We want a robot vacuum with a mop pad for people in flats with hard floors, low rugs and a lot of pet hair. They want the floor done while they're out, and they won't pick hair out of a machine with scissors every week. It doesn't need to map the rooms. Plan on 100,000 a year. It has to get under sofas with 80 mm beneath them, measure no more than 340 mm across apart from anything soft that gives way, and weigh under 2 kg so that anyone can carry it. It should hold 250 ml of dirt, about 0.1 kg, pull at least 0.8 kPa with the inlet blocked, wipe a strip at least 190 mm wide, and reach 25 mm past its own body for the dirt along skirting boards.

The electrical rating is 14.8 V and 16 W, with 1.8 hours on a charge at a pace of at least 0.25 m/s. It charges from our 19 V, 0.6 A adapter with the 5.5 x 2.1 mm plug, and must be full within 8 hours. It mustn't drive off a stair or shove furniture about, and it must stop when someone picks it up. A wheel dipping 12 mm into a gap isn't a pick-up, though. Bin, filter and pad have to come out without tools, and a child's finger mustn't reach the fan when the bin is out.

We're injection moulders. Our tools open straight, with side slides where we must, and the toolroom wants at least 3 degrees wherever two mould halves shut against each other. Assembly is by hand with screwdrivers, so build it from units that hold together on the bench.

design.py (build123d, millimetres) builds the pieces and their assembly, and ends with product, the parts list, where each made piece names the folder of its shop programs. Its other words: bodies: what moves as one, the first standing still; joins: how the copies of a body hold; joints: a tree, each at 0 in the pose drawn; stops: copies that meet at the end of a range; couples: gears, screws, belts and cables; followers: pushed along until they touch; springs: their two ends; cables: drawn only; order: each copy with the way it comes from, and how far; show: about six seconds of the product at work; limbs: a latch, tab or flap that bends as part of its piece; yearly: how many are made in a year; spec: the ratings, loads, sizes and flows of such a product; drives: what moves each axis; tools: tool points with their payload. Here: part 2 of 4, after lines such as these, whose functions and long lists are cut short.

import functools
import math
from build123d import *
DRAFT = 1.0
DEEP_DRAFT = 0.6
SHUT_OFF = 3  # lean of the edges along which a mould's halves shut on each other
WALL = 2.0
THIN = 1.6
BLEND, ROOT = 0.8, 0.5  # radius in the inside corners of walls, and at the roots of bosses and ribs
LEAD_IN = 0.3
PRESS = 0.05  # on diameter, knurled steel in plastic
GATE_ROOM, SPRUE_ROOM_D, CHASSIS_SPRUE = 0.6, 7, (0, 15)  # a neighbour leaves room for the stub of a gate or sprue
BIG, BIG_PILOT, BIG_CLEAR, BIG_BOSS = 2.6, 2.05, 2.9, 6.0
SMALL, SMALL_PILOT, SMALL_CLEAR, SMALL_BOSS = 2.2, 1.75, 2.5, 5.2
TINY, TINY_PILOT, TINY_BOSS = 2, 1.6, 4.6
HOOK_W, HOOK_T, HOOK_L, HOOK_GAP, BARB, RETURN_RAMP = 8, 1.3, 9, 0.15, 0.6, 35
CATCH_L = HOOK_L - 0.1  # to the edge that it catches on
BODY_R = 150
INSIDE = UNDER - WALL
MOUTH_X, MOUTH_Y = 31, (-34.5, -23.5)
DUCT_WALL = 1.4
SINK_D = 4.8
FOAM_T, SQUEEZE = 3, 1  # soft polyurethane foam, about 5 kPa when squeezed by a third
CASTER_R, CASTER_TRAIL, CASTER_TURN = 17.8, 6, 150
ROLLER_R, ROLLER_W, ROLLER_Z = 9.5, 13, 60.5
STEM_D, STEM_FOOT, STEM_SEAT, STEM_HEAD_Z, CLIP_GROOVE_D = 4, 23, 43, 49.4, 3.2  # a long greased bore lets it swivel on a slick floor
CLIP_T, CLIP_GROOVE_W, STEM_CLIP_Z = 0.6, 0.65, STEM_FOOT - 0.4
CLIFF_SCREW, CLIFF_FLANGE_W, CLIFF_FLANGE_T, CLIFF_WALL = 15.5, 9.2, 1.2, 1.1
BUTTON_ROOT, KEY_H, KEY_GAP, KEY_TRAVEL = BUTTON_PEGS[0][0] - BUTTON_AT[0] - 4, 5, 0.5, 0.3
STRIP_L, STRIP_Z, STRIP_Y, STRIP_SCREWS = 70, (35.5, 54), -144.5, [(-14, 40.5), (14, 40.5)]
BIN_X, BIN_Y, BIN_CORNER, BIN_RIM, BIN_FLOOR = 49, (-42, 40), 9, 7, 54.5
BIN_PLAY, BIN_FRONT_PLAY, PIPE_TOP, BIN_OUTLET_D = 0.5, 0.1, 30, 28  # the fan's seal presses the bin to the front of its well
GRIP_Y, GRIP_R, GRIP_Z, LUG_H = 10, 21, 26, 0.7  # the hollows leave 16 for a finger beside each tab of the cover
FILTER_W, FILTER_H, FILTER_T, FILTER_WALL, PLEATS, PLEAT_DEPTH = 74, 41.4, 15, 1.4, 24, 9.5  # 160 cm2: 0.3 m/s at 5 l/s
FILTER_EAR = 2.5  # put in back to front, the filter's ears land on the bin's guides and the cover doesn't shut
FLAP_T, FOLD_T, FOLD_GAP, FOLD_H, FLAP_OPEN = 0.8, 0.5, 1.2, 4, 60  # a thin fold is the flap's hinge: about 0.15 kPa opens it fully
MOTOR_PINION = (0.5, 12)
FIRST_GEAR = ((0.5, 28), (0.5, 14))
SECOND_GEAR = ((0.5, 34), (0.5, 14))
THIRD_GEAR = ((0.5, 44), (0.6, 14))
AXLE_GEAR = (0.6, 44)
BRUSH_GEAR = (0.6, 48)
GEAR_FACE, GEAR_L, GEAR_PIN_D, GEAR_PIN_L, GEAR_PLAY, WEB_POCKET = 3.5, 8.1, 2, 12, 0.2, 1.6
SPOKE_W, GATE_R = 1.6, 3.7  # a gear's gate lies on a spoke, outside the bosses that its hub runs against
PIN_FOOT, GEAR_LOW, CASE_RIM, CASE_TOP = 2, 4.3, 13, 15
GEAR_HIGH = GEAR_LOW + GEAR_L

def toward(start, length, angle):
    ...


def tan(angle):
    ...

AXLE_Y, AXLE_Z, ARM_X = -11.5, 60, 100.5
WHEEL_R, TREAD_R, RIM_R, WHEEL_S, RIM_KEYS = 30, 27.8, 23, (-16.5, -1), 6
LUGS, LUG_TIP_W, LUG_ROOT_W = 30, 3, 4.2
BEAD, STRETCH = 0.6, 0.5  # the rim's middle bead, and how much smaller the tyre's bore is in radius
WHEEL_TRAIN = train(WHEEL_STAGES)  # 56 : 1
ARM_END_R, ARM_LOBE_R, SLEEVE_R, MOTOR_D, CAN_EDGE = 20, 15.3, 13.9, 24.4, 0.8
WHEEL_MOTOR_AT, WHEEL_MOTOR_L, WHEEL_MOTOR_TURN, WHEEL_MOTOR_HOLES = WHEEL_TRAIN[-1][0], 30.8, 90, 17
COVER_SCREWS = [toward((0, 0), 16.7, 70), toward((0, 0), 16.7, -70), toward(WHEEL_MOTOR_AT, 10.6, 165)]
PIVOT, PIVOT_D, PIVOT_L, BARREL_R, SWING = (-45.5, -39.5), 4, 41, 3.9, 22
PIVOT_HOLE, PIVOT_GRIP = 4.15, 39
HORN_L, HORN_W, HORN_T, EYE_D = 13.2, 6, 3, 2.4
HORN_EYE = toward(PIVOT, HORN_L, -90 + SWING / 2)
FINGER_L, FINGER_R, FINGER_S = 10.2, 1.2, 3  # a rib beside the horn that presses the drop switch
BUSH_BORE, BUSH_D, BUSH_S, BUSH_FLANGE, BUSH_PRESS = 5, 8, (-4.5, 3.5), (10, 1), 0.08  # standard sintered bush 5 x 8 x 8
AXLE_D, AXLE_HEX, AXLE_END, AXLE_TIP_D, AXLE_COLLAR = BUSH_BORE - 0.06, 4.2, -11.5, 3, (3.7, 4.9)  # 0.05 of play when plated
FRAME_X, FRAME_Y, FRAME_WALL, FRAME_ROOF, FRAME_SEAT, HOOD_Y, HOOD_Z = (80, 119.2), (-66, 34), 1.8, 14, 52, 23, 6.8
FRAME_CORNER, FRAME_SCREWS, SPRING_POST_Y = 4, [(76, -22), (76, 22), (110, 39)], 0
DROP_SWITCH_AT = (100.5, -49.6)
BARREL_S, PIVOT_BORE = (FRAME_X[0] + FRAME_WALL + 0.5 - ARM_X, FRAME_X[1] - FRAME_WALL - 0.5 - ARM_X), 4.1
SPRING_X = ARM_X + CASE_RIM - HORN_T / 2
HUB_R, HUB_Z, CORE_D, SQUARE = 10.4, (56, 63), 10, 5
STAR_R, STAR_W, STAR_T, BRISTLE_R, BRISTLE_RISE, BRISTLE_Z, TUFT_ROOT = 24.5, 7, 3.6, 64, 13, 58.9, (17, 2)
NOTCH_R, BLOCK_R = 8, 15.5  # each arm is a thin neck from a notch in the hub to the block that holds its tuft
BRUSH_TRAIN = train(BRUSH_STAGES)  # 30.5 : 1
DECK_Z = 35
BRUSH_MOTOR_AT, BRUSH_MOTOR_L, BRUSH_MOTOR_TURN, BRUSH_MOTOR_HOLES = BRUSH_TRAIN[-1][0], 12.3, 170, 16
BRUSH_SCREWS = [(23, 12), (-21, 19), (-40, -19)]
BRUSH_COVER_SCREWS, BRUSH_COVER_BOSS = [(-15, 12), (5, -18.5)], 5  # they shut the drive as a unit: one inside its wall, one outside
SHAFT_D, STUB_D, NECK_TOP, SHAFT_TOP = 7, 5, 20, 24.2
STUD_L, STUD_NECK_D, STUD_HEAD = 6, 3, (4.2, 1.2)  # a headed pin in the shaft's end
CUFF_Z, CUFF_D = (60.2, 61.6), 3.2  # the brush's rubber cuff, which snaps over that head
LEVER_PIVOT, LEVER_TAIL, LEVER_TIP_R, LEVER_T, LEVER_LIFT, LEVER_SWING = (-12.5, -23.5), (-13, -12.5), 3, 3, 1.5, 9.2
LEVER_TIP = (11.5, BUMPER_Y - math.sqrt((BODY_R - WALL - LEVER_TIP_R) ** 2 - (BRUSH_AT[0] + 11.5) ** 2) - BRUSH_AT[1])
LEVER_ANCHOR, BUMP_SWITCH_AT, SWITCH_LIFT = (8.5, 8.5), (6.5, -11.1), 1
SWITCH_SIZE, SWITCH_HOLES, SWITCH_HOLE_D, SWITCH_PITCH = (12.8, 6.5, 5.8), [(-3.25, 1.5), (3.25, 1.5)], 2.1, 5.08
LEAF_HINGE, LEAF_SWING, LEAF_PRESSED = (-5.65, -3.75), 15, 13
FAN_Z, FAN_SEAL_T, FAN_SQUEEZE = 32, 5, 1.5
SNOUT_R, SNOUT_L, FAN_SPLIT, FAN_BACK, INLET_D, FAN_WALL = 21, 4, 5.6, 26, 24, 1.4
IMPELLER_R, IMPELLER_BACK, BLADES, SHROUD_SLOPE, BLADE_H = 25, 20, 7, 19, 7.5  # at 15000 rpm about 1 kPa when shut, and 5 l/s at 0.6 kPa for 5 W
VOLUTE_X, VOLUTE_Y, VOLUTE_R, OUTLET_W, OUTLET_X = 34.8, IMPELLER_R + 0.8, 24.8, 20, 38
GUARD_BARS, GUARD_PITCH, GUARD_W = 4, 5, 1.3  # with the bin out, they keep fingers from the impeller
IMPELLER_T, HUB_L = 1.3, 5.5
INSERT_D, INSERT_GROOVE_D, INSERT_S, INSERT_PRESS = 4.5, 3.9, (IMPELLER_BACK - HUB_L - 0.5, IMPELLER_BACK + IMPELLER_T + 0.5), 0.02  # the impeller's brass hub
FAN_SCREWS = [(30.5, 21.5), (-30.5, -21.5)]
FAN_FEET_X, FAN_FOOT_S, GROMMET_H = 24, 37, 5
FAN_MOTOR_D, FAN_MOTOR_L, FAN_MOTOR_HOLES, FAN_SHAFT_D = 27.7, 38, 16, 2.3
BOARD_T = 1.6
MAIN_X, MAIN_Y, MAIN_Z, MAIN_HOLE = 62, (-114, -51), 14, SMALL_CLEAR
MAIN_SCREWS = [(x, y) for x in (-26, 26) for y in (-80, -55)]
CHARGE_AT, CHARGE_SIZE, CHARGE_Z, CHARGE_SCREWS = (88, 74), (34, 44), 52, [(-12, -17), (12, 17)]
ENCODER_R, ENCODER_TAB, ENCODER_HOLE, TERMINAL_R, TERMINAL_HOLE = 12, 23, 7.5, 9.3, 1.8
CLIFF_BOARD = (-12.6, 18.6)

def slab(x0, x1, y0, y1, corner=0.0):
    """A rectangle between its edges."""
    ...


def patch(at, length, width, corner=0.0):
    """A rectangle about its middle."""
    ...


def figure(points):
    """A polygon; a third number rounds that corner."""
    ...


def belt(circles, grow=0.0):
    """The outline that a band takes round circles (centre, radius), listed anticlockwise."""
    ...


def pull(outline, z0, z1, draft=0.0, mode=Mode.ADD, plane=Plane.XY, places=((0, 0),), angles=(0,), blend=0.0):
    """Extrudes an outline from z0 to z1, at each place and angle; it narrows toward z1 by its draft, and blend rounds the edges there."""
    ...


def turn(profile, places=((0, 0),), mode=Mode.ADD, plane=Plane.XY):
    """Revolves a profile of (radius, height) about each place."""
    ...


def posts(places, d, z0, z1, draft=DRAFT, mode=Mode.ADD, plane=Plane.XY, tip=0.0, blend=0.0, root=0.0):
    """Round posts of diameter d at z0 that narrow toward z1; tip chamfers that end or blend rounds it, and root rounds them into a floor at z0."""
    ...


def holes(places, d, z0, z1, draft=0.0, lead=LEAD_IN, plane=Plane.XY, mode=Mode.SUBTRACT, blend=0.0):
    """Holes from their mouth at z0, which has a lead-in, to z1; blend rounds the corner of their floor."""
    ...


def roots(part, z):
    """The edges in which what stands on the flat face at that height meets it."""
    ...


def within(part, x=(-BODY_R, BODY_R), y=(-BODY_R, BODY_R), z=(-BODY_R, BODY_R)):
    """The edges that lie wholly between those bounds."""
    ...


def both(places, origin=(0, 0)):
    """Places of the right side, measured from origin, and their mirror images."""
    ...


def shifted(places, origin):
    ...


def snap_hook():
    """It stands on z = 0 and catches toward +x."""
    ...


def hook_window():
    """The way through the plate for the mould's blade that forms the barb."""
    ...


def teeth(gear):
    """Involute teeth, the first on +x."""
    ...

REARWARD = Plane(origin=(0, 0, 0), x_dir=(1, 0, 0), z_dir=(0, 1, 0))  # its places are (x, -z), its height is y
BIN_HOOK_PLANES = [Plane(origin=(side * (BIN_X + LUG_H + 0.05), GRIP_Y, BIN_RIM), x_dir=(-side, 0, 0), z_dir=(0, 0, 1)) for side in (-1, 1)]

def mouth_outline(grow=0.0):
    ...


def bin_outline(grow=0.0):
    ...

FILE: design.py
# ---------------------------------------------------------------- Caster


def roller_pocket(grow=0.0):
    return patch((CASTER_TRAIL, 0), 2 * ROLLER_R + 1.2 + 2 * grow, ROLLER_W + 0.8 + 2 * grow, 3.5 + grow)


def caster_hollow():
    """The room between the holder's skirt and the roller's pocket, with both its ends rounded."""
    with BuildSketch() as sketch:
        Circle(CASTER_R - 1.5)
        add(roller_pocket(1.15), mode=Mode.SUBTRACT)
        offset(amount=-1.2)
        offset(amount=1.2)
    return sketch.sketch


def make_caster_holder():
    """The roller trails along +x."""
    dome = [(0, 64.6), (7, 64.4), (CASTER_R, 62.6, 0.6), (CASTER_R - 0.2, STEM_HEAD_Z)]
    with BuildPart() as holder:
        turn(dome + [(0, STEM_HEAD_Z)])
        with BuildPart(mode=Mode.SUBTRACT) as hollow:
            pull(caster_hollow(), STEM_HEAD_Z, 64, DEEP_DRAFT)
            turn([(0, 63.1), (4, 63.1), (CASTER_R, 60.7), (CASTER_R, STEM_HEAD_Z), (0, STEM_HEAD_Z)], mode=Mode.INTERSECT)
            fillet(hollow.faces().sort_by(Axis.Z)[-1].edges(), BLEND)
        posts([(0, 0)], 8.4, STEM_HEAD_Z, STEM_SEAT + 0.1, tip=1.2, root=ROOT)  # the load bears on a narrow ring
        pull(roller_pocket(), 66, STEM_HEAD_Z + 1.2, DEEP_DRAFT, Mode.SUBTRACT, blend=ROOT)
        holes([(0, 0)], 6.4, STEM_HEAD_Z + 1.2, STEM_HEAD_Z, lead=0)
        holes([(0, 0)], STEM_D - PRESS, STEM_HEAD_Z, STEM_SEAT)
        holes([(CASTER_TRAIL, -ROLLER_Z)], GEAR_PIN_D - PRESS, -CASTER_R, CASTER_R, plane=REARWARD)  # the wall of the well keeps the pin from walking out
    return holder.part


def make_caster_roller():
    half = ROLLER_W / 2
    with BuildPart() as roller:
        with BuildSketch(Plane.XZ):
            with BuildLine():
                ThreePointArc((ROLLER_R - 2.3, -half), (ROLLER_R, 0), (ROLLER_R - 2.3, half))
                Polyline((ROLLER_R - 2.3, half), (0, half), (0, -half), (ROLLER_R - 2.3, -half))
            make_face()
        revolve()
        for side in (-1, 1):
            turn([(2.7, side * half), (6.2, side * half), (6, side * 1.2), (5.6, side * 0.8), (3.3, side * 0.8), (2.9, side * 1.2)], mode=Mode.SUBTRACT)
        holes([(0, 0)], GEAR_PIN_D + 0.2, half, -half)
    return roller.part


def stem_line(groove=True):
    r, clip = STEM_D / 2, STEM_CLIP_Z
    neck = [(r, clip - CLIP_GROOVE_W), (CLIP_GROOVE_D / 2, clip - CLIP_GROOVE_W), (CLIP_GROOVE_D / 2, clip), (r, clip)] if groove else []
    return [(0, clip - 2.2), (r - LEAD_IN, clip - 2.2), (r, clip - 1.9), *neck, (r, STEM_HEAD_Z), (3, STEM_HEAD_Z), (3, STEM_HEAD_Z + 1.2), (0, STEM_HEAD_Z + 1.2)]


def make_caster_stem():
    """Knurled in the holder's hub."""
    with BuildPart() as stem:
        turn(stem_line())  # groove for a DIN 6799 3.2 clip
    return stem.part


# ---------------------------------------------------------------- Gears


def spokes(hub, rim, floor, back):
    """Three ribs across the pocket in a gear's back."""
    pull(slab(hub, rim, -SPOKE_W / 2, SPOKE_W / 2), floor, back, DRAFT, angles=(0, 120, 240))


def compound_gear(gears):
    wheel, pinion = gears
    with BuildPart() as gear:
        pull(teeth(wheel), 0, GEAR_FACE)
        pull(teeth(pinion), GEAR_FACE, GEAR_L)
        turn([(2.6, 0), (wheel[0] * (wheel[1] / 2 - 4.2), 0), (wheel[0] * (wheel[1] / 2 - 4.6), WEB_POCKET), (2.8, WEB_POCKET)], mode=Mode.SUBTRACT)
        spokes(2, wheel[0] * (wheel[1] / 2 - 3.5), WEB_POCKET, 0)
        holes([(0, 0)], GEAR_PIN_D + 0.12, 0, GEAR_L)
    return gear.part


def make_first_gear():
    return compound_gear(FIRST_GEAR)


def make_second_gear():
    return compound_gear(SECOND_GEAR)


def make_third_gear():
    return compound_gear(THIRD_GEAR)


def make_motor_pinion():
    with BuildPart() as pinion:
        pull(teeth(MOTOR_PINION), 0, GEAR_FACE + 0.6)
        holes([(0, 0)], 2 - PRESS, 0, GEAR_FACE + 0.6)
    return pinion.part


AXLE_GEAR_S = (GEAR_LOW + GEAR_FACE + 0.5, GEAR_LOW + 2 * GEAR_FACE + 0.5)


def make_axle_gear():
    low, high = AXLE_GEAR_S
    with BuildPart() as gear:
        pull(teeth(AXLE_GEAR), low, high)
        posts([(0, 0)], 9, low, AXLE_COLLAR[1])
        turn([(4.4, high), (10.6, high), (10.4, high - WEB_POCKET), (4.6, high - WEB_POCKET)], mode=Mode.SUBTRACT)
        spokes(4, 11, high - WEB_POCKET, high)
        holes([(0, 0)], AXLE_D - PRESS, AXLE_COLLAR[1], high)
    return gear.part


def make_brush_shaft():
    """The brush drive's last gear, moulded with its shaft and the square that takes the brush."""
    top = GEAR_LOW + GEAR_FACE
    with BuildPart() as shaft:
        pull(teeth(BRUSH_GEAR), GEAR_LOW, top)
        posts([(0, 0)], STUB_D, GEAR_LOW, 1.4, 0, tip=LEAD_IN)
        posts([(0, 0)], SHAFT_D + 1.6, top, GEAR_HIGH, DEEP_DRAFT)
        posts([(0, 0)], SHAFT_D, GEAR_HIGH, HUB_Z[0] - DECK_Z, DEEP_DRAFT, tip=LEAD_IN)  # the brush's core bears on this shoulder
        pull(patch((0, 0), SQUARE, SQUARE, 1.1), HUB_Z[0] - DECK_Z, SHAFT_TOP, DEEP_DRAFT)
        turn([(4.6, top), (11.8, top), (11.6, top - WEB_POCKET), (4.8, top - WEB_POCKET)], mode=Mode.SUBTRACT)
        holes([(0, 0)], 2.9, 1.4, SHAFT_TOP - 7.5, DEEP_DRAFT, 0)
        holes([(0, 0)], GEAR_PIN_D - PRESS, SHAFT_TOP, SHAFT_TOP - 7.5)
    return shaft.part


# ---------------------------------------------------------------- Wheel modules


def gear_seats(shafts):
    """Bosses on a gear case's floor; each pin is shut in between its blind hole here and one in the cover."""
    places = [at for at, _, _ in shafts[1:-1]]
    posts(places, 5, THIN, GEAR_LOW - GEAR_PLAY, root=ROOT)
    holes(places, GEAR_PIN_D + 0.04, GEAR_LOW - GEAR_PLAY, PIN_FOOT)


def pin_caps(shafts, flipped):
    """Bosses in a gear case's cover that take the pins' other ends; a groove clears the gate of the flipped gear, whose back faces the cover."""
    places = [at for at, _, _ in shafts[1:-1]]
    posts(places, 5, CASE_RIM, GEAR_HIGH + GEAR_PLAY)
    turn([(GATE_R - 1.2, GEAR_HIGH), (GATE_R + 1.2, GEAR_HIGH), (GATE_R + 1.1, CASE_TOP - THIN, 0.3), (GATE_R - 1.1, CASE_TOP - THIN, 0.3)], [shafts[flipped][0]], Mode.SUBTRACT)
    holes(places, GEAR_PIN_D + 0.06, GEAR_HIGH + GEAR_PLAY, PIN_FOOT + GEAR_PIN_L + 0.05)


def motor_screws(at, apart, angle):
    return [toward(at, way * apart / 2, angle) for way in (-1, 1)]


def motor_seat(at, depth, apart, angle, screw):
    """The sleeve's bore, the pilot for the motor's bearing boss and its two screw holes."""
    holes([at], MOTOR_D + 0.55, -depth, 0, DRAFT, blend=CAN_EDGE - 0.1)
    holes([at], 6.7, 0, THIN)
    holes(motor_screws(at, apart, angle), screw + 0.3, 0, THIN, lead=0)


def arm_shape(grow, z0, z1, draft, mode=Mode.ADD, blend=0.0):
    """The gear case of the arm: a round end at the axle, a lobe for the third gear, a tail to the motor; blend rounds its edge at z1."""
    axle, third, second, first, motor = [at for at, _, _ in WHEEL_TRAIN]
    pull(belt([(axle, 12), (motor, SLEEVE_R), (first, 10.2), (second, 11.6)], grow), z0, z1, draft, mode, blend=blend)
    for at, r in ((axle, ARM_END_R), (third, ARM_LOBE_R)):
        posts([at], 2 * (r + grow), z0, z1, draft, mode, blend=blend)


@functools.cache
def make_right_arm():
    sleeve = 12
    neck = toward(PIVOT, 5.5, math.degrees(math.atan2(WHEEL_MOTOR_AT[1] - PIVOT[1], WHEEL_MOTOR_AT[0] - PIVOT[0])))
    with BuildPart() as arm:
        # The motor's sleeve is rounded into the floor, as far as the case reaches
        posts([WHEEL_MOTOR_AT], 2 * SLEEVE_R - 0.5, 0, -sleeve, root=BLEND)
        with BuildPart(mode=Mode.INTERSECT):
            arm_shape(0, CASE_RIM, -sleeve, DEEP_DRAFT)
        arm_shape(0, CASE_RIM, 0, DEEP_DRAFT)
        pull(belt([(PIVOT, 2), (neck, 2.4)]), CASE_RIM, -sleeve, DEEP_DRAFT)
        posts([PIVOT], 2 * BARREL_R, CASE_RIM, BARREL_S[0], DEEP_DRAFT, tip=LEAD_IN)
        fillet(within(arm, y=(PIVOT[1] + 2, PIVOT[1] + BARREL_R)).filter_by(lambda edge: edge.length > CASE_RIM + sleeve - 1), ROOT)
        posts([PIVOT], 2 * BARREL_R - 0.6, CASE_RIM, BARREL_S[1], DEEP_DRAFT, tip=LEAD_IN)
        pull(belt([(PIVOT, HORN_W / 2), (HORN_EYE, HORN_W / 2)]), CASE_RIM, CASE_RIM - HORN_T)
        pull(belt([(PIVOT, FINGER_R), (toward(PIVOT, FINGER_L, -90 + SWING / 2), FINGER_R)]), CASE_RIM - HORN_T, FINGER_S, DEEP_DRAFT)
        with BuildPart(mode=Mode.SUBTRACT) as room:
            arm_shape(-THIN, CASE_RIM, THIN, DEEP_DRAFT)
            fillet(room.edges().group_by(Axis.Z)[0], BLEND)
        posts(COVER_SCREWS, 4.8, 1, CASE_RIM, DEEP_DRAFT)
        holes(COVER_SCREWS, SMALL_PILOT, CASE_RIM, THIN, DEEP_DRAFT)
        posts([(0, 0)], BUSH_D + 3.4, 0, BUSH_S[0] + 0.3, root=ROOT)
        posts([(0, 0)], BUSH_D + 3.4, THIN, BUSH_S[1] - BUSH_FLANGE[1], root=ROOT)
        holes([(0, 0)], BUSH_D - BUSH_PRESS, BUSH_S[1] - BUSH_FLANGE[1], BUSH_S[0])
        gear_seats(WHEEL_TRAIN)
        motor_seat(WHEEL_MOTOR_AT, sleeve, WHEEL_MOTOR_HOLES, WHEEL_MOTOR_TURN, 3)
        holes([PIVOT], PIVOT_BORE, BARREL_S[1], BARREL_S[0])
        holes([HORN_EYE], EYE_D, CASE_RIM, CASE_RIM - HORN_T)
    return arm.part


def make_left_arm():
    with BuildPart() as arm:
        mirror(make_right_arm(), Plane.XY)
    return arm.part


@functools.cache
def make_right_arm_cover():
    with BuildPart() as cover:
        arm_shape(0, CASE_RIM, CASE_TOP, 5, blend=0.8)
        arm_shape(-THIN - 0.15, CASE_RIM, GEAR_HIGH + GEAR_PLAY, 0)  # spigot that laps into the case
        holes(COVER_SCREWS, 5, GEAR_HIGH, CASE_RIM, lead=0)
        pin_caps(WHEEL_TRAIN, 2)
        posts([(0, 0)], 7, CASE_RIM, AXLE_GEAR_S[1] + 0.3)
        holes([(0, 0)], AXLE_TIP_D + 0.12, AXLE_GEAR_S[1] + 0.3, PIN_FOOT + GEAR_PIN_L + 0.05)
        holes(COVER_SCREWS, SMALL_CLEAR, CASE_RIM, CASE_TOP, lead=0)
        holes(COVER_SCREWS, 4.4, CASE_TOP, CASE_TOP - 1, lead=0)
    return cover.part


def make_left_arm_cover():
    with BuildPart() as cover:
        mirror(make_right_arm_cover(), Plane.XY)
    return cover.part


def axle_line():
    r, tip = AXLE_D / 2, AXLE_TIP_D / 2
    return [(0, AXLE_END), (r, AXLE_END), (r, AXLE_COLLAR[0]), (3.5, AXLE_COLLAR[0]), (3.5, AXLE_COLLAR[1]), (r, AXLE_COLLAR[1]), (r, AXLE_GEAR_S[1] - 0.7), (tip, AXLE_GEAR_S[1]), (tip, 13.5), (tip - LEAD_IN, 13.8), (0, 13.8)]


def hexagon(across):
    with BuildSketch() as sketch:
        RegularPolygon(across / 2, 6, major_radius=False)
    return sketch.sketch


def make_axle():
    """Knurled under the gear; a hexagon drives the wheel."""
    with BuildPart() as axle:
        turn(axle_line())
        with BuildSketch(Plane.XY.offset(AXLE_END)):
            Circle(AXLE_D)
            add(hexagon(AXLE_HEX), mode=Mode.SUBTRACT)
        extrude(amount=BUSH_S[0] - 0.3 - AXLE_END, mode=Mode.SUBTRACT)
        turn([(0, AXLE_END), (1.25, AXLE_END), (1.25, AXLE_END + 5), (1.03, AXLE_END + 5), (1.03, AXLE_END + 6), (0, AXLE_END + 6.6)], mode=Mode.SUBTRACT)  # M2.5
    return axle.part


def pivot_line(groove=True):
    r, neck = PIVOT_D / 2, CLIP_GROOVE_D / 2
    ring_groove = [(r, -PIVOT_GRIP - CLIP_GROOVE_W), (neck, -PIVOT_GRIP - CLIP_GROOVE_W), (neck, -PIVOT_GRIP), (r, -PIVOT_GRIP)] if groove else []
    return [(0, -PIVOT_L), (r - LEAD_IN, -PIVOT_L), (r, LEAD_IN - PIVOT_L), *ring_groove, (r, 0), (3, 0), (3, 1.2), (0, 1.2)]


def make_pivot_pin():
    with BuildPart() as pin:
        turn(pivot_line())  # groove for a DIN 6799 3.2 clip
    return pin.part


WHEEL_MIDDLE = sum(WHEEL_S) / 2


def rim_keys(grow, mode):
    """The hub's keys, or the tyre's slots, which leave room for the gate on a key's tip."""
    for end in WHEEL_S:
        pull(slab(RIM_R - 1, RIM_R + 1 + (GATE_ROOM if grow else 0), -1.2 - grow, 1.2 + grow), WHEEL_MIDDLE, end, 0 if grow else DEEP_DRAFT, mode, angles=range(0, 360, 360 // RIM_KEYS))


def bead_line(r):
    return [(r, WHEEL_MIDDLE - 1.5), (r + BEAD, WHEEL_MIDDLE), (r, WHEEL_MIDDLE + 1.5)]


def make_wheel_hub():
    inner, outer = WHEEL_S
    socket = BUSH_S[0] - GEAR_PLAY
    with BuildPart() as hub:
        turn([(0, AXLE_END - 1.4), (4.3, AXLE_END - 1.4), (4.5, -8.6, BLEND), (12.2, -8.6, BLEND), (13, -12, BLEND), (RIM_R - 2, -12, BLEND), (RIM_R - 1.8, inner), (RIM_R - 0.5, inner),
              (RIM_R - 0.1, inner + 0.6), *bead_line(RIM_R), (RIM_R - 0.1, outer), (RIM_R - 1.7, outer),
              (RIM_R - 1.9, -10.2, BLEND), (14.4, -10.2, BLEND), (13.6, -6.8, BLEND + THIN), (4.5, -6.8, BLEND), (4.4, socket), (0, socket)])
        rim_keys(0, Mode.ADD)
        pull(hexagon(AXLE_HEX + 0.16), socket, AXLE_END, DEEP_DRAFT, Mode.SUBTRACT)
        holes([(0, 0)], 2.8, AXLE_END - 1.4, AXLE_END, lead=0)
    return hub.part


def make_tyre():
    """Two staggered rows of blocks beside a low middle rib; it is stretched over the rim's bead and keys."""
    inner, outer = WHEEL_S
    middle, bore = WHEEL_MIDDLE, RIM_R - STRETCH
    with BuildPart() as tyre:
        turn([(bore, inner), (TREAD_R - 0.1, inner), (TREAD_R, middle - 1), (WHEEL_R - 1, middle - 0.8), (WHEEL_R - 1, middle + 0.8), (TREAD_R, middle + 1), (TREAD_R - 0.1, outer), (bore, outer), *bead_line(bore)[::-1]])
        block = figure([(TREAD_R - 1, -LUG_ROOT_W / 2), (WHEEL_R, -LUG_TIP_W / 2), (WHEEL_R, LUG_TIP_W / 2), (TREAD_R - 1, LUG_ROOT_W / 2)])
        for end, start in ((inner, 0), (outer, 180 / LUGS)):
            pull(block, middle, end, 2, angles=[start + k * 360 / LUGS for k in range(LUGS)])
        rim_keys(0.02, Mode.SUBTRACT)
    return tyre.part


PIVOT_Y, PIVOT_Z = AXLE_Y + PIVOT[0], AXLE_Z + PIVOT[1]
SPRING_Z = AXLE_Z + HORN_EYE[1]
DROP_SCREW, DROP_PEG = shifted(SWITCH_HOLES, DROP_SWITCH_AT)
BUMP_PEG, BUMP_SCREW = shifted(SWITCH_HOLES, BUMP_SWITCH_AT)


def frame_room(grow, mode):
    """The hood over wheel and arm, from the parting to its roof."""
    corner, blend = FRAME_CORNER + grow, BLEND + FRAME_WALL + grow
    pull(slab(FRAME_X[0] - grow, FRAME_X[1] + grow, FRAME_Y[0] - grow, FRAME_Y[1] + grow, corner), FRAME_SEAT, FRAME_ROOF - grow, DEEP_DRAFT, mode, blend=blend)
    pull(slab(FRAME_X[0] + 0.5 - grow, ARM_X + 2.6 + grow, -HOOD_Y - grow, HOOD_Y + grow, corner), FRAME_ROOF + 3, HOOD_Z - grow, DRAFT, mode, blend=blend)


def frame_front(mode):
    """The front is open for the motor; a cheek at each side carries the pivot pin."""
    def cut(x0, x1, cheek):
        pull(figure([(-100, INSIDE), *cheek, (PIVOT_Y - 6.5, FRAME_ROOF + 4), (-100, FRAME_ROOF + 4)]), x0, x1, 0, mode, Plane.YZ)

    edge = -34 + (INSIDE - PIVOT_Z - 1) * tan(SHUT_OFF)
    cut(0, FRAME_X[1] - 4, [(edge, INSIDE), (-34, PIVOT_Z + 1, 3), (PIVOT_Y + 5, PIVOT_Z + 1), (PIVOT_Y + 2, PIVOT_Z + 4.3), (PIVOT_Y - 3.4, PIVOT_Z + 4.3)])
    cut(FRAME_X[1] - 4, BODY_R, [(-35, INSIDE), (-36, 42), (PIVOT_Y - 3, 30)])


@functools.cache
def make_right_wheel_frame():
    stop_y = PIVOT_Y + (PIVOT_Z - FRAME_ROOF) * tan(SWING / 2) + HORN_W / 2 / math.cos(math.radians(SWING / 2))
    raised = toward((PIVOT_Y, PIVOT_Z), math.hypot(*PIVOT), math.degrees(math.atan2(-PIVOT[1], -PIVOT[0])) - SWING)
    across = Plane.YZ
    with BuildPart() as frame:
        frame_room(0, Mode.ADD)
        fillet(within(frame, y=(-HOOD_Y, HOOD_Y), z=(FRAME_ROOF, FRAME_ROOF)), BLEND)
        pull(slab(*FRAME_X, *FRAME_Y, FRAME_CORNER), FRAME_SEAT, INSIDE - 0.5, DEEP_DRAFT)
        for x, y in FRAME_SCREWS:
            pull(belt([((x, y), 3.8), ((max(x, FRAME_X[0] + 4), min(y, FRAME_Y[1] - 4)), 3.8)]), FRAME_SEAT, FRAME_SEAT - WALL)
            ear = within(frame, (x - 6, x + 6), (y - 6, y + 6), (FRAME_SEAT - WALL, FRAME_SEAT))
            fillet(ear.filter_by(GeomType.LINE).filter_by(lambda edge: edge.length > 7), BLEND)
        frame_room(-FRAME_WALL, Mode.SUBTRACT)
        pull(slab(FRAME_X[0] + FRAME_WALL - 0.1, FRAME_X[1] - FRAME_WALL + 0.1, FRAME_Y[0], FRAME_Y[1] - FRAME_WALL + 0.1, FRAME_CORNER - FRAME_WALL + 0.1), INSIDE, FRAME_SEAT, DEEP_DRAFT, Mode.SUBTRACT)
        frame_front(Mode.SUBTRACT)
        holes([(PIVOT_Y, PIVOT_Z)], PIVOT_HOLE, FRAME_X[1] - 0.3, FRAME_X[0], plane=across)
        # Stops: the horn meets the end of its window, the raised arm meets a rib
        pull(slab(SPRING_X - HORN_T / 2 - 0.7, SPRING_X + HORN_T / 2 + 0.7, PIVOT_Y - 5.5, stop_y), FRAME_ROOF - 1, FRAME_ROOF + FRAME_WALL + 1, 0, Mode.SUBTRACT)
        pull(slab(ARM_X + FINGER_S - 0.7, SPRING_X, PIVOT_Y - 5.5, PIVOT_Y + 3.2), FRAME_ROOF - 1, FRAME_ROOF + FRAME_WALL + 1, 0, Mode.SUBTRACT)  # the finger's way
        pull(slab(ARM_X + 4, ARM_X + CASE_RIM + 1, raised[0] - 0.9, raised[0] + 0.9), FRAME_ROOF + 1, raised[1] - ARM_END_R, DRAFT)
        fillet(within(frame, x=(ARM_X + 3, FRAME_X[1]), y=(raised[0] - 1, raised[0] + 1), z=(FRAME_ROOF + FRAME_WALL,) * 2), ROOT)
        # Eye for the spring; peg and boss for the drop switch
        pull(patch((SPRING_X, SPRING_POST_Y + 1), 2.4, 8), FRAME_ROOF + 1, SPRING_Z - 3, DEEP_DRAFT)
        fillet(within(frame, x=(SPRING_X - 2, SPRING_X + 2), y=(SPRING_POST_Y - 4, SPRING_POST_Y + 6), z=(FRAME_ROOF, FRAME_ROOF)), ROOT)
        holes([(SPRING_POST_Y, SPRING_Z)], EYE_D, SPRING_X + 2, SPRING_X - 2, lead=0, plane=across)
        posts([DROP_PEG], SWITCH_HOLE_D - 0.1, FRAME_ROOF, FRAME_ROOF - 3, 0, tip=LEAD_IN)
        posts([DROP_SCREW], TINY_BOSS, FRAME_ROOF + FRAME_WALL, FRAME_ROOF + 4.5, root=ROOT)
        holes([DROP_SCREW], TINY_PILOT, FRAME_ROOF, FRAME_ROOF + 4.5)
        holes(FRAME_SCREWS, BIG_CLEAR, FRAME_SEAT - WALL, FRAME_SEAT, lead=0)
    return frame.part


def make_left_wheel_frame():
    with BuildPart() as frame:
        mirror(make_right_wheel_frame(), Plane.YZ)
    return frame.part


# Extension springs: wire, outside diameter, active coils, free and fitted length
# A wheel's spring carries 2 N of its 5.8 N, so that the arm stays on its stop up to 4 N of thrust, 1.5 times the rated
WHEEL_SPRING = (0.8, 7, 44, 36, math.dist((AXLE_Y + HORN_EYE[0], SPRING_Z), (SPRING_POST_Y, SPRING_Z)) - HORN_W)
LEVER_SPRING = (0.4, 4, 30, 17, math.dist(LEVER_TAIL, LEVER_ANCHOR) - 4)


def coil(spring):
    wire, outside, _, _, length = spring
    with BuildPart() as tube:
        turn([(outside / 2 - wire, 0), (outside / 2, 0), (outside / 2, length), (outside / 2 - wire, length)])
    return tube.part


def make_wheel_spring():
    return coil(WHEEL_SPRING)


def make_lever_spring():
    return coil(LEVER_SPRING)


# ---------------------------------------------------------------- Side brushes


def brush_case_outline(grow=0.0):
    shaft, third, second, motor = [at for at, _, _ in BRUSH_TRAIN]
    return belt([(shaft, 17.3), (motor, SLEEVE_R), (second, 11.4), (third, 13.9)], grow)


def brush_case_ears(z0, z1):
    for at in BRUSH_SCREWS:
        nearest = min((centre for centre, _, _ in BRUSH_TRAIN), key=lambda centre: math.dist(centre, at))
        pull(belt([(at, 3.4), (nearest, 6)]), z0, z1)


@functools.cache
def make_right_brush_case():
    """Its back carries the bumper lever, its spring and its switch."""
    sleeve, lever_face = 6, -LEVER_LIFT - LEVER_T - 0.2
    with BuildPart() as case:
        pull(brush_case_outline(), CASE_RIM, 0, DRAFT)
        brush_case_ears(CASE_RIM - THIN, CASE_RIM)
        posts(BRUSH_COVER_SCREWS[1:], BRUSH_COVER_BOSS, CASE_RIM, CASE_RIM - 7.5)
        pull(brush_case_outline(-THIN), CASE_RIM, THIN, DEEP_DRAFT, Mode.SUBTRACT)
        posts(BRUSH_COVER_SCREWS[:1], BRUSH_COVER_BOSS, 1, CASE_RIM, DEEP_DRAFT)
        for at, floor in zip(BRUSH_COVER_SCREWS, (THIN, CASE_RIM - 6)):
            holes([at], SMALL_PILOT, CASE_RIM, floor, DEEP_DRAFT)
        posts([BRUSH_MOTOR_AT], 2 * SLEEVE_R - 0.5, 0, -sleeve)
        gear_seats(BRUSH_TRAIN)
        posts([(0, 0)], STUB_D + 3, 1, GEAR_LOW - GEAR_PLAY)
        holes([(0, 0)], STUB_D + 0.2, GEAR_LOW - GEAR_PLAY, 1.1)
        motor_seat(BRUSH_MOTOR_AT, sleeve, BRUSH_MOTOR_HOLES, BRUSH_MOTOR_TURN, 2)
        holes(BRUSH_SCREWS, BIG_CLEAR, CASE_RIM - THIN, CASE_RIM, lead=0)
        posts([LEVER_PIVOT], 6.4, 0, -LEVER_LIFT + 0.1)
        posts([LEVER_PIVOT], 4.85, 0, lever_face, tip=LEAD_IN)
        holes([LEVER_PIVOT], SMALL_PILOT, lever_face, THIN, DRAFT)
        posts([LEVER_ANCHOR], 2.8, 0, -9, DEEP_DRAFT, tip=LEAD_IN)
        posts([BUMP_PEG, BUMP_SCREW], TINY_BOSS, 0, -SWITCH_LIFT)
        posts([BUMP_PEG], SWITCH_HOLE_D - 0.1, -SWITCH_LIFT, -SWITCH_LIFT - 3, 0, tip=LEAD_IN)
        posts([BUMP_SCREW], TINY_BOSS, 1, 3.5)
        holes([BUMP_SCREW], TINY_PILOT, -SWITCH_LIFT, 3.5)
    return case.part


def make_left_brush_case():
    with BuildPart() as case:
        mirror(make_right_brush_case(), Plane.YZ)
    return case.part

@functools.cache
def make_right_brush_cover():
    with BuildPart() as cover:
        pull(brush_case_outline(), CASE_RIM, CASE_TOP)
        brush_case_ears(CASE_RIM, CASE_TOP)
        posts(BRUSH_COVER_SCREWS[1:], BRUSH_COVER_BOSS, CASE_RIM, CASE_TOP, 0)
        pull(brush_case_outline(-THIN - 0.15), CASE_RIM, GEAR_HIGH + GEAR_PLAY)  # spigot that laps into the case
        holes(BRUSH_COVER_SCREWS[:1], BRUSH_COVER_BOSS + 0.2, GEAR_HIGH, CASE_RIM, lead=0)
        holes(BRUSH_COVER_SCREWS, SMALL_CLEAR, CASE_RIM, CASE_TOP, lead=0)
        pin_caps(BRUSH_TRAIN, 1)
        posts([(0, 0)], SHAFT_D + 3.6, CASE_TOP, NECK_TOP)
        turn([(HUB_R - 0.8, CASE_TOP), (HUB_R + 0.8, CASE_TOP), (HUB_R + 0.7, NECK_TOP + 0.4), (HUB_R - 0.6, NECK_TOP + 0.4)])  # collar in the chassis' hole
        holes([(0, 0)], SHAFT_D + 0.2, GEAR_HIGH + GEAR_PLAY, NECK_TOP, DEEP_DRAFT)
        holes(BRUSH_SCREWS, BIG_CLEAR, CASE_RIM, CASE_TOP, lead=0)
    return cover.part


def make_left_brush_cover():
    with BuildPart() as cover:
        mirror(make_right_brush_cover(), Plane.YZ)
    return cover.part


def make_brush_stud():
    """Knurled in the shaft's end; the brush snaps over its head."""
    r, neck, (head, head_h), seat = GEAR_PIN_D / 2, STUD_NECK_D / 2, STUD_HEAD, CUFF_Z[1] - DECK_Z - SHAFT_TOP
    with BuildPart() as stud:
        turn([(0, -STUD_L), (r - LEAD_IN, -STUD_L), (r, LEAD_IN - STUD_L), (r, 0), (neck, 0), (neck, seat), (head / 2, seat), (head / 2, seat + 0.3), (head / 2 - head_h + 0.3, seat + head_h), (0, seat + head_h)])
    return stud.part


def core_shape(mode):
    """The brush core's outside; three lugs key it into the rubber."""
    posts([(0, 0)], CORE_D, HUB_Z[0], CUFF_Z[0], DEEP_DRAFT, mode)
    pull(slab(3, 8, -2, 2, 1), HUB_Z[0], HUB_Z[0] + 2.4, 0, mode, angles=(60, 180, 300))


def make_brush_core():
    with BuildPart() as core:
        core_shape(Mode.ADD)
        pull(patch((0, 0), SQUARE + 0.12, SQUARE + 0.12, 1.1), HUB_Z[0], CUFF_Z[0] + 1, DEEP_DRAFT, Mode.SUBTRACT)  # the stud's head passes through
    return core.part


# Each of these has its z along one arm of the brush, and its x across it
ARM_PLANES = [Plane(Rot(0, 0, k * 120) * Pos(0, 0, BRISTLE_Z) * Rot(0, 90 - BRISTLE_RISE, 0) * Rot(0, 0, 90)) for k in range(3)]


def make_brush_star():
    """Three soft arms, moulded over the core and the roots of the tufts."""
    with BuildPart() as star:
        turn([(0, HUB_Z[0]), (HUB_R, HUB_Z[0]), (HUB_R - 0.2, HUB_Z[1] - 2.2, 2), (CORE_D / 2 + 0.5, HUB_Z[1] - 0.2), (0, HUB_Z[1] - 0.2)])
        half, t = STAR_W / 2, STAR_T / 2
        pull(slab(NOTCH_R, HUB_R + 1, 0.5 - half, half - 0.5), *HUB_Z, DRAFT, Mode.SUBTRACT, angles=(0, 120, 240))
        neck = [(half, 0), (half - 0.3, t, 0.6), (-half + 0.3, t, 0.6), (-half, 0)]
        for plane in ARM_PLANES:
            pull(figure(neck), 6, BLOCK_R, plane=plane)
            pull(figure(neck + [(-half + 0.3, -t, 0.6), (half - 0.3, -t, 0.6)]), BLOCK_R, STAR_R, plane=plane)
            posts([(0, 0)], TUFT_ROOT[1], TUFT_ROOT[0], STAR_R + 1, 0, Mode.SUBTRACT, plane)
        core_shape(Mode.SUBTRACT)
        # The cuff over the core, and a well that shelters the stud's head
        holes([(0, 0)], CUFF_D, CUFF_Z[1], CUFF_Z[0] - 1, lead=0)
        holes([(0, 0)], SINK_D, HUB_Z[1], CUFF_Z[1], lead=0)
    return star.part


def make_tuft():
    start, d = TUFT_ROOT
    tips = [(x, y * 0.9) for y, count in ((-1, 5), (0, 7), (1, 6)) for x in (k - (count - 1) / 2 for k in range(count))]
    with BuildPart() as tuft:
        posts([(0, 0)], d, start, STAR_R + 1, 0)
        for z, width, depth in ((STAR_R + 1, d + 0.6, d + 0.2), (BRISTLE_R - 16, 5.8, 2.8)):
            with BuildSketch(Plane.XY.offset(z)):
                chamfer(Rectangle(width, depth).vertices(), depth / 4)
        loft(ruled=True)
        for k, (x, y) in enumerate(tips):
            root = Vector(x * 0.72, y * 0.72, BRISTLE_R - 16.6)
            way = Vector(x * 1.15, y * 1.3, BRISTLE_R + 1.5 - k % 3) - root
            pull(patch((0, 0), 0.58, 0.58), 0, way.length, plane=Plane(root, z_dir=way))
    return tuft.part


def make_bumper_lever():
    """Flat, so that it serves both sides."""
    with BuildPart() as lever:
        pull(belt([(LEVER_PIVOT, 2.4), (LEVER_TIP, LEVER_TIP_R)]), 0, LEVER_T)
        pull(belt([(LEVER_PIVOT, 2.4), (LEVER_TAIL, 2)]), 0, LEVER_T)
        posts([LEVER_PIVOT], 8.6, 0, LEVER_T, 0)
        holes([LEVER_PIVOT], 5.1, 0, LEVER_T)
        holes([LEVER_TAIL], 1.6, 0, LEVER_T, lead=0)
    return lever.part


# ---------------------------------------------------------------- Bin and filter


FILTER_FOOT = BIN_Y[1] - THIN - (BIN_FLOOR - THIN - BIN_RIM) * tan(DRAFT)  # y of the rear wall's inside, at the floor
FILTER_STANDOFF = FOAM_T - SQUEEZE
FILTER_FRONT, FILTER_RIBS_X = FILTER_FOOT - FILTER_STANDOFF - FILTER_T, (-25, 25)


def filter_ribs(back, z0, z1):
    """Ribs whose ramps push the filter onto its seal."""
    for x in FILTER_RIBS_X:
        pull(slab(x - 0.75, x + 0.75, back - 6, back), z0, z1, DRAFT)
        pull(figure([(back, z1 - math.copysign(3, z1 - z0)), (back, z1), (back - 2, z1)]), x - 1, x + 1, 0, Mode.SUBTRACT, Plane.YZ)


def make_bin():
    with BuildPart() as dust_bin:
        pull(bin_outline(), BIN_RIM, BIN_FLOOR, DRAFT)
        chamfer(dust_bin.edges().group_by(Axis.Z)[-1], 1.4)
        pull(patch((0, 0), 2 * LUG_H, HOOK_W + 2), BIN_RIM, BIN_RIM + CATCH_L, DEEP_DRAFT, places=both([(BIN_X, GRIP_Y)]))  # lugs for the cover's hooks
        pull(bin_outline(-THIN), BIN_RIM, BIN_FLOOR - THIN, DRAFT, Mode.SUBTRACT, blend=BLEND)
        # Standpipe over the inlet, ribs that hold the filter, outlet to the fan
        pull(mouth_outline(THIN + 0.2), BIN_FLOOR - 1, PIPE_TOP, DRAFT)
        fillet(roots(dust_bin, BIN_FLOOR - THIN), BLEND)
        pull(mouth_outline(0.2), BIN_FLOOR, PIPE_TOP - 1, DRAFT, Mode.SUBTRACT)
        filter_ribs(FILTER_FRONT - 0.05, BIN_FLOOR - 1, BIN_FLOOR - 8)
        pull(slab(-0.75, 0.75, FILTER_FRONT, FILTER_FOOT - FILTER_STANDOFF - FILTER_WALL - 1), BIN_FLOOR - 1, BIN_FLOOR - 9, DRAFT, places=both([(FILTER_W / 2 + 1, 0)]))
        holes([(0, -FAN_Z)], BIN_OUTLET_D, BIN_Y[1], BIN_Y[1] - 4, lead=0, plane=REARWARD)
    return dust_bin.part


def make_bin_cover():
    """The suction draws it onto the bin's rim; two thumb tabs carry its hooks."""
    skirt = BIN_FLOOR - THIN - FILTER_H - 0.2
    with BuildPart() as cover:
        pull(bin_outline(), BIN_RIM - THIN, BIN_RIM)
        pull(bin_outline(-THIN - 0.1), BIN_RIM, skirt, DRAFT)
        pull(bin_outline(-THIN - 1.3), skirt, BIN_RIM, DRAFT, Mode.SUBTRACT)
        pull(patch((0, 0), 8, HOOK_W + 8, 2), BIN_RIM - THIN, BIN_RIM, places=both([(BIN_X + 1, GRIP_Y)]))
        add([plane.location * snap_hook() for plane in BIN_HOOK_PLANES])
        add([plane.location * hook_window() for plane in BIN_HOOK_PLANES], mode=Mode.SUBTRACT)
        filter_ribs(FILTER_FRONT + 0.75, BIN_RIM, skirt + 6)
        pull(slab(-0.65, 0.65, FILTER_FRONT, FILTER_FOOT), BIN_RIM, skirt, DRAFT, places=[(x, 0) for x in FILTER_RIBS_X])  # they hold the filter down
    return cover.part


FLAP_X = MOUTH_X + 1.4
FLAP_ROOT = MOUTH_Y[0] + 2 + FOLD_GAP / 2  # the middle of the fold


def flap_fold(grow=0.0):
    """The section of the room inside the fold, or of one that much larger."""
    half, top = FOLD_GAP / 2 + grow, PIPE_TOP - FOLD_H + FOLD_T + FOLD_GAP / 2
    with BuildSketch() as sketch:
        add(slab(FLAP_ROOT - half, FLAP_ROOT + half, top, PIPE_TOP))
        with Locations((FLAP_ROOT, top)):
            Circle(half)
    return sketch.sketch


def fold_bar(grow=0.0):
    """That section across the flap, with ends that lean for the mould's blade."""
    with BuildPart() as bar:
        pull(flap_fold(grow), -FLAP_X, FLAP_X, plane=Plane.YZ)
        pull(patch((0, FLAP_ROOT), 2 * FLAP_X, 2 * FOLD_H), PIPE_TOP, PIPE_TOP - 2 * FOLD_H, SHUT_OFF, Mode.INTERSECT)
    return bar.part


def make_flap():
    """Its channel grips the standpipe's front wall; the air lifts the leaf."""
    lean = (BIN_FLOOR - PIPE_TOP) * tan(DRAFT)
    outer, inner = MOUTH_Y[0] - THIN - 0.2 + lean, MOUTH_Y[0] - 0.2 + lean
    with BuildPart() as flap:
        pull(slab(-FLAP_X, FLAP_X, outer - 1.2, MOUTH_Y[1] + 1.4, 1), PIPE_TOP, PIPE_TOP - FLAP_T, SHUT_OFF)
        add(fold_bar(FOLD_T))
        pull(flap_fold(), -MOUTH_X - 2, MOUTH_X + 2, 0, Mode.SUBTRACT, Plane.YZ)
        pull(slab(-MOUTH_X + 2, MOUTH_X - 2, outer - 1.2, outer + 0.1), PIPE_TOP, PIPE_TOP + 4)
        pull(slab(-MOUTH_X + 2, MOUTH_X - 2, inner - 0.15, inner + 1.1), PIPE_TOP, PIPE_TOP + 4)
    return flap.part


def make_filter_frame():
    """Its back, at z = 0, sinks into the filter's seal; the bars in front carry the mesh."""
    with BuildPart() as frame:
        pull(patch((0, 0), FILTER_W, FILTER_H, 2), 0, FILTER_T - 0.2, DRAFT)
        pull(patch((0, 0), FILTER_W + 2 * FILTER_EAR, FILTER_H - 5, 1), 0, FILTER_WALL)
        pull(patch((0, 0), FILTER_W - 2 * FILTER_WALL, FILTER_H - 2 * FILTER_WALL, 1), 0, FILTER_T - 1.4, DRAFT, Mode.SUBTRACT)
        with BuildSketch():
            with GridLocations(17.2, 18, 4, 2):
                RectangleRounded(15.6, 16.4, 1)
        extrude(amount=FILTER_T, mode=Mode.SUBTRACT)
    return frame.part


def make_filter_mesh():
    with BuildPart() as mesh:
        pull(patch((0, 0), FILTER_W - 1, FILTER_H - 1, 2), 0, 0.2)
    return mesh.part


def make_fine_filter():
    """Pleated fleece, 0.4 thick; a bead of glue all round seals it in its frame."""
    length, fold = FILTER_W - 2 * FILTER_WALL - 0.6, 2
    zigzag = [(length * (k / (2 * PLEATS) - 0.5), -(k % 2) * (PLEAT_DEPTH - fold)) for k in range(2 * PLEATS + 1)]
    with BuildPart() as pack:
        pull(figure(zigzag + [(x, y - fold) for x, y in zigzag[::-1]]), -FILTER_H / 2 + FILTER_WALL + 0.3, FILTER_H / 2 - FILTER_WALL - 0.3, plane=REARWARD)
    return pack.part


def make_filter_seal():
    with BuildPart() as seal:
        pull(patch((0, 0), FILTER_W, FILTER_H, 2), 0, FOAM_T)
        pull(patch((0, 0), FILTER_W - 8, FILTER_H - 8, 2), 0, FOAM_T, 0, Mode.SUBTRACT)
    return seal.part


def make_inlet_seal():
    with BuildPart() as seal:
        pull(mouth_outline(DUCT_WALL + 3.6), 0, FOAM_T)
        pull(mouth_outline(DUCT_WALL - 0.4), 0, FOAM_T, 0, Mode.SUBTRACT)  # it hugs the duct
    return seal.part


def make_fan_seal():
    with BuildPart() as seal:
        posts([(0, 0)], 2 * SNOUT_R, 0, FAN_SEAL_T, 0)
        holes([(0, 0)], BIN_OUTLET_D + 2, 0, FAN_SEAL_T, lead=0)
    return seal.part


def make_battery_pad():
    with BuildPart() as pad:
        pull(patch((0, 0), 50, 20, 2), 0, FOAM_T)
    return pad.part


# ---------------------------------------------------------------- Fan


def volute(grow=0.0):
    """Two half scrolls, since the body is too low for a whole one; each widens from the impeller's rim to an outlet in the side."""
    x, y, r = VOLUTE_X + grow, VOLUTE_Y + grow, VOLUTE_R + grow
    return figure([(x, y, r), (-x, y), (-x, -y, r), (x, -y)])


def volute_room(grow, z0, z1, draft, mode, blend=0.0):
    """The scrolls and their two outlets."""
    x, y, r, out, lip = VOLUTE_X + grow, VOLUTE_Y + grow, VOLUTE_R + grow, OUTLET_X + 5, OUTLET_W - VOLUTE_Y + grow
    half = [(out, -y), (out, lip), (x, lip), (x, y, r)]
    pull(figure(half + [(-p[0], -p[1], *p[2:]) for p in half]), z0, z1, draft, mode, blend=blend)


def outlet_ends():
    """Trims both outlets on a slant."""
    pull(patch((0, 0), 2 * OUTLET_X, 3 * VOLUTE_Y), FAN_SPLIT, FAN_BACK, SHUT_OFF, Mode.INTERSECT)


def fan_ears(z0, z1, draft):
    for at in FAN_SCREWS:
        pull(belt([(at, SMALL_BOSS / 2), ((at[0] * 0.7, at[1] * 0.7), 1.2)]), z0, z1, draft)


def make_fan_case():
    with BuildPart() as case:
        volute_room(FAN_WALL, FAN_SPLIT, FAN_BACK, DEEP_DRAFT, Mode.ADD, BLEND + FAN_WALL)
        outlet_ends()
        fan_ears(FAN_SPLIT, FAN_SPLIT + 7.5, DRAFT)
        # Sleeve for the motor, and two forked feet for the rubber grommets
        posts([(0, 0)], FAN_MOTOR_D + 3.8, FAN_BACK, FAN_BACK + 12, DEEP_DRAFT)
        for side in (-1, 1):
            pull(slab(side * (FAN_MOTOR_D / 2 + 1), side * (FAN_FEET_X + 6), -1.15, 1.15), FAN_BACK, FAN_FOOT_S + 5, DEEP_DRAFT)
            pull(belt([((side * FAN_FEET_X, FAN_FOOT_S), 3.3), ((side * FAN_FEET_X, FAN_FOOT_S + 8), 3.5)]), -2, 2, 0, Mode.SUBTRACT, Plane.XZ)
        fillet(roots(case, FAN_BACK), BLEND)
        volute_room(0, FAN_SPLIT, FAN_BACK - THIN, DEEP_DRAFT, Mode.SUBTRACT, BLEND)
        holes(FAN_SCREWS, SMALL_PILOT, FAN_SPLIT, FAN_SPLIT + 6.2)
        holes([(0, 0)], FAN_MOTOR_D + 0.5, FAN_BACK + 12, FAN_BACK, DEEP_DRAFT, blend=CAN_EDGE - 0.1)
        holes([(0, 0)], 10.2, FAN_BACK, FAN_BACK - THIN)
        holes(motor_screws((0, 0), FAN_MOTOR_HOLES, 0), 2.8, FAN_BACK, FAN_BACK - THIN, lead=0)
    return case.part


SNOUT_FACE = Plane.XY.rotated((DRAFT, 0, 0))  # it leans like the bin's wall, so that the seal is squeezed evenly


def make_fan_cover():
    r, face = INLET_D / 2, SNOUT_R
    with BuildPart() as cover:
        pull(volute(FAN_WALL), SNOUT_L, FAN_SPLIT)
        fan_ears(SNOUT_L, FAN_SPLIT, 0)
        holes([(0, 0)], 2 * face - 2 * THIN, FAN_SPLIT, 0, lead=0)
        # Snout with a flat for the seal and a bell mouth that reaches the impeller's eye
        turn([(r + 3, -0.5), (face, -0.5), (face + 0.2, FAN_SPLIT), (face - THIN, FAN_SPLIT), (face - THIN - 0.1, THIN, BLEND), (r + 3.4, THIN, 2 * BLEND), (r + 1.4, 3.6, 2 * BLEND), (r + 1.3, FAN_SPLIT), (r, FAN_SPLIT), (r, 3, 2)])
        fillet(roots(cover, SNOUT_L), BLEND)
        split(bisect_by=SNOUT_FACE)
        with BuildPart():  # guard
            pull(patch((0, 0), GUARD_W, 2 * face), FAN_SPLIT, 3, DRAFT, places=[((k - (GUARD_BARS - 1) / 2) * GUARD_PITCH, 0) for k in range(GUARD_BARS)])
            posts([(0, 0)], INLET_D + 1.6, 0, FAN_SPLIT, 0, Mode.INTERSECT)
        pull(volute(-0.15), FAN_SPLIT, FAN_SPLIT + 1.2)  # spigot that laps into the case
        volute_room(-1.35, FAN_SPLIT, FAN_SPLIT + 1.2, 0, Mode.SUBTRACT)
        holes(FAN_SCREWS, SMALL_CLEAR, SNOUT_L, FAN_SPLIT, lead=0)
    return cover.part


def shroud_line(lift=0.0):
    """The cone over the blades, from the rim to the eye."""
    rim = IMPELLER_BACK - BLADE_H - lift
    return [(IMPELLER_R, rim), (INLET_D / 2, rim - (IMPELLER_R - INLET_D / 2) * tan(SHROUD_SLOPE))]


def insert_line(groove=True):
    r, neck, (front, back), middle = INSERT_D / 2, INSERT_GROOVE_D / 2, INSERT_S, sum(INSERT_S) / 2
    waist = [(r, middle - 0.6), (neck, middle - 0.6), (neck, middle + 0.6), (r, middle + 0.6)] if groove else []
    return [(0, front), (r, front), *waist, (r, back), (0, back)]


def make_impeller_hub():
    """Brass, since a press fit in ABS would creep or crack; a knurl and a groove key it into the impeller."""
    with BuildPart() as hub:
        turn(insert_line())
        holes([(0, 0)], FAN_SHAFT_D - INSERT_PRESS, *INSERT_S[::-1], lead=0.2)
    return hub.part


def make_impeller():
    """Backward-curved blades, on a spiral of 21.5 degrees; it is moulded over its hub."""
    eye = INLET_D / 2
    spiral = [toward((0, 0), r, math.degrees(math.log(r / eye) / tan(21.5))) for r in (eye + 1, (eye + IMPELLER_R) / 2, IMPELLER_R - 1)]
    with BuildSketch() as blade:
        SlotArc(Edge.make_three_point_arc(*spiral), 1.45)
    with BuildPart() as impeller:
        pull(blade.sketch, IMPELLER_BACK, shroud_line()[1][1], DRAFT, angles=[k * 360 / BLADES for k in range(BLADES)])
        turn(shroud_line() + [(eye, 0), (IMPELLER_R, 0)], mode=Mode.SUBTRACT)
        nose, back = IMPELLER_BACK - HUB_L, IMPELLER_BACK + IMPELLER_T
        posts([(0, 0)], 2 * IMPELLER_R + 4, IMPELLER_BACK, back, 0)
        fillet(roots(impeller, IMPELLER_BACK), IMPELLER_T / 2)
        posts([(0, 0)], 2 * IMPELLER_R, 0, back, 0, Mode.INTERSECT)
        turn([(0, nose), (INSERT_D - 0.4, nose), (INSERT_D + 0.1, IMPELLER_BACK, 1.5), (eye - 2, IMPELLER_BACK), (eye - 2, back), (0, back)])
        turn(insert_line(), mode=Mode.SUBTRACT)
    return impeller.part


def make_impeller_shroud():
    (rim, outer_rim), eye = (shroud_line(), shroud_line(1.2)), INLET_D / 2
    with BuildPart() as shroud:
        turn([*rim, (eye, FAN_SPLIT + 0.6), (eye + 1.2, FAN_SPLIT + 0.6), (eye + 1.2, outer_rim[1][1] + 1.2 * tan(SHROUD_SLOPE)), outer_rim[0]])
    return shroud.part


# ---------------------------------------------------------------- Boards; parts stand on top unless said


def board(outline, screws, d):
    with BuildPart() as pcb:
        pull(outline, 0, BOARD_T)
        holes(screws, d, 0, BOARD_T, lead=0)
    return pcb.part


def make_main_board():
    """It lies face down, so its x is the robot's -x."""
    return board(slab(-MAIN_X, MAIN_X, *MAIN_Y, 3), MAIN_SCREWS, MAIN_HOLE)


def make_charge_board():
    return board(patch((0, 0), *CHARGE_SIZE, 2), [(-x, y) for x, y in CHARGE_SCREWS], MAIN_HOLE)


def make_cliff_board():
    return board(slab(*CLIFF_BOARD, -CLIFF_FLANGE_W / 2, CLIFF_FLANGE_W / 2, 2.5), [(CLIFF_SCREW, 0)], SMALL_CLEAR)


def make_proximity_board():
    return board(slab(-STRIP_L / 2, STRIP_L / 2, *STRIP_Z, 2), STRIP_SCREWS, SMALL_CLEAR)


def encoder_outline():
    return slab(-ENCODER_R, ENCODER_TAB, -ENCODER_R, ENCODER_R, 5)


def make_encoder_board():
    """Soldered on the motor's two terminals."""
    with BuildPart() as pcb:
        pull(encoder_outline(), 0, BOARD_T)
        holes([(0, 0)], ENCODER_HOLE, 0, BOARD_T, lead=0)
        holes(motor_screws((0, 0), 2 * TERMINAL_R, 90), TERMINAL_HOLE, 0, BOARD_T, lead=0)
    return pcb.part


# ---------------------------------------------------------------- Bought parts


def screw(d, length, head_d, head_h, point):
    """A pan head with a cross recess."""
    tip = (0.1 * d, 0.8 * d) if point else (0.38 * d, 0.12 * d)
    with BuildPart() as part:
        turn([(0, -length), (tip[0], -length), (d / 2, tip[1] - length), (d / 2, 0), (head_d / 2, 0), (head_d / 2, 0.55 * head_h), (0.32 * head_d, head_h), (0, head_h)])
        for size in ((0.55 * head_d, 0.12 * head_d), (0.12 * head_d, 0.55 * head_d)):
            pull(patch((0, 0), *size), head_h, 0.45 * head_h, 0, Mode.SUBTRACT)
    return part.part


def tapping_screw(d, length):
    return screw(d, length, 1.9 * d, 0.83 * d, True)


def ring(bore, outside, height, edge=0.0):
    with BuildPart() as part:
        posts([(0, 0)], outside, height, 0, 0, tip=edge)
        if bore:
            holes([(0, 0)], bore, 0, height, lead=0)
    return part.part


def dowel(d, length):
    with BuildPart() as part:
        turn([(0, 0), (0.4 * d, 0), (d / 2, 0.1 * d), (d / 2, length - 0.1 * d), (0.4 * d, length), (0, length)])
    return part.part


def make_e_clip():
    with BuildPart() as clip:
        add(ring(CLIP_GROOVE_D, 7, CLIP_T))
        pull(slab(0, 4, -1.35, 1.35), 0, CLIP_T, 0, Mode.SUBTRACT)
    return clip.part


def make_axle_bush():
    """Its flange lies between the arm and the axle's collar, so that it can't walk either way."""
    with BuildPart() as bush:
        posts([(0, 0)], BUSH_D, BUSH_S[1], BUSH_S[0], 0, tip=LEAD_IN)
        posts([(0, 0)], BUSH_FLANGE[0], BUSH_S[1], BUSH_S[1] - BUSH_FLANGE[1], 0)
        holes([(0, 0)], BUSH_BORE, *BUSH_S, lead=0)
    return bush.part


def motor_can(d, length, boss, shaft, apart, thread, terminal_turn):
    """A brushed can motor: its face at z = 0 with two tapped holes, its two terminals behind."""
    with BuildPart() as can:
        turn([(0, 1.5), (boss / 2, 1.5), (boss / 2, 0), (d / 2, 0, CAN_EDGE), (d / 2, -length), (3.2, -length), (3.2, -length - 1.5), (0, -length - 1.5)])
        posts(motor_screws((0, 0), 2 * TERMINAL_R, terminal_turn), 1.6, -length, -length - 3, 0)
        holes([(0, 0)], shaft + 0.06, 1.5, -length - 1.5, lead=0)
        holes(motor_screws((0, 0), apart, 0), thread, 0, -4, lead=0)
    return can.part


def motor_shaft(d, front, rear):
    with BuildPart() as shaft:
        posts([(0, 0)], d, -rear, front, 0, tip=0.2)
    return shaft.part


def motor_threads(apart, d, pitch):
    return [{"male": False, "d": d, "pitch": pitch, "from": [x, 0, 0], "to": [x, 0, -4]} for x in (-apart / 2, apart / 2)]


def make_switch():
    """Subminiature microswitch, lying on its side, its leaf toward -y."""
    length, width, height = SWITCH_SIZE
    with BuildPart() as switch:
        pull(patch((0, 0), length, width), 0, height)
        for x in (-SWITCH_PITCH, 0, SWITCH_PITCH):
            pull(slab(x - 0.45, x + 0.45, width / 2, width / 2 + 3.5), height / 2 - 0.3, height / 2 + 0.3)
        holes(SWITCH_HOLES, SWITCH_HOLE_D, 0, height, lead=0)
    return switch.part


def make_switch_leaf():
    length, width, height = SWITCH_SIZE
    root, face = LEAF_HINGE[0] - 0.15, -width / 2
    with BuildPart() as leaf:
        pull(figure([(root, face), (root + 0.3, face), (root + 0.3, face - 0.4), (length / 2, face - 3.5), (length / 2, face - 3.8), (root, face - 0.65)]), 1.1, height - 1.1)
    return leaf.part


def make_key():
    """Tactile switch 6 x 6."""
    with BuildPart() as key:
        pull(patch((0, 0), 6, 6), 0, 3.4)
        holes([(0, 0)], 3.56, 3.4, 2.4 - KEY_TRAVEL, lead=0)
    return key.part


def make_key_plunger():
    with BuildPart() as plunger:
        posts([(0, 0)], 3.5, 2.4, KEY_H, 0)
    return plunger.part
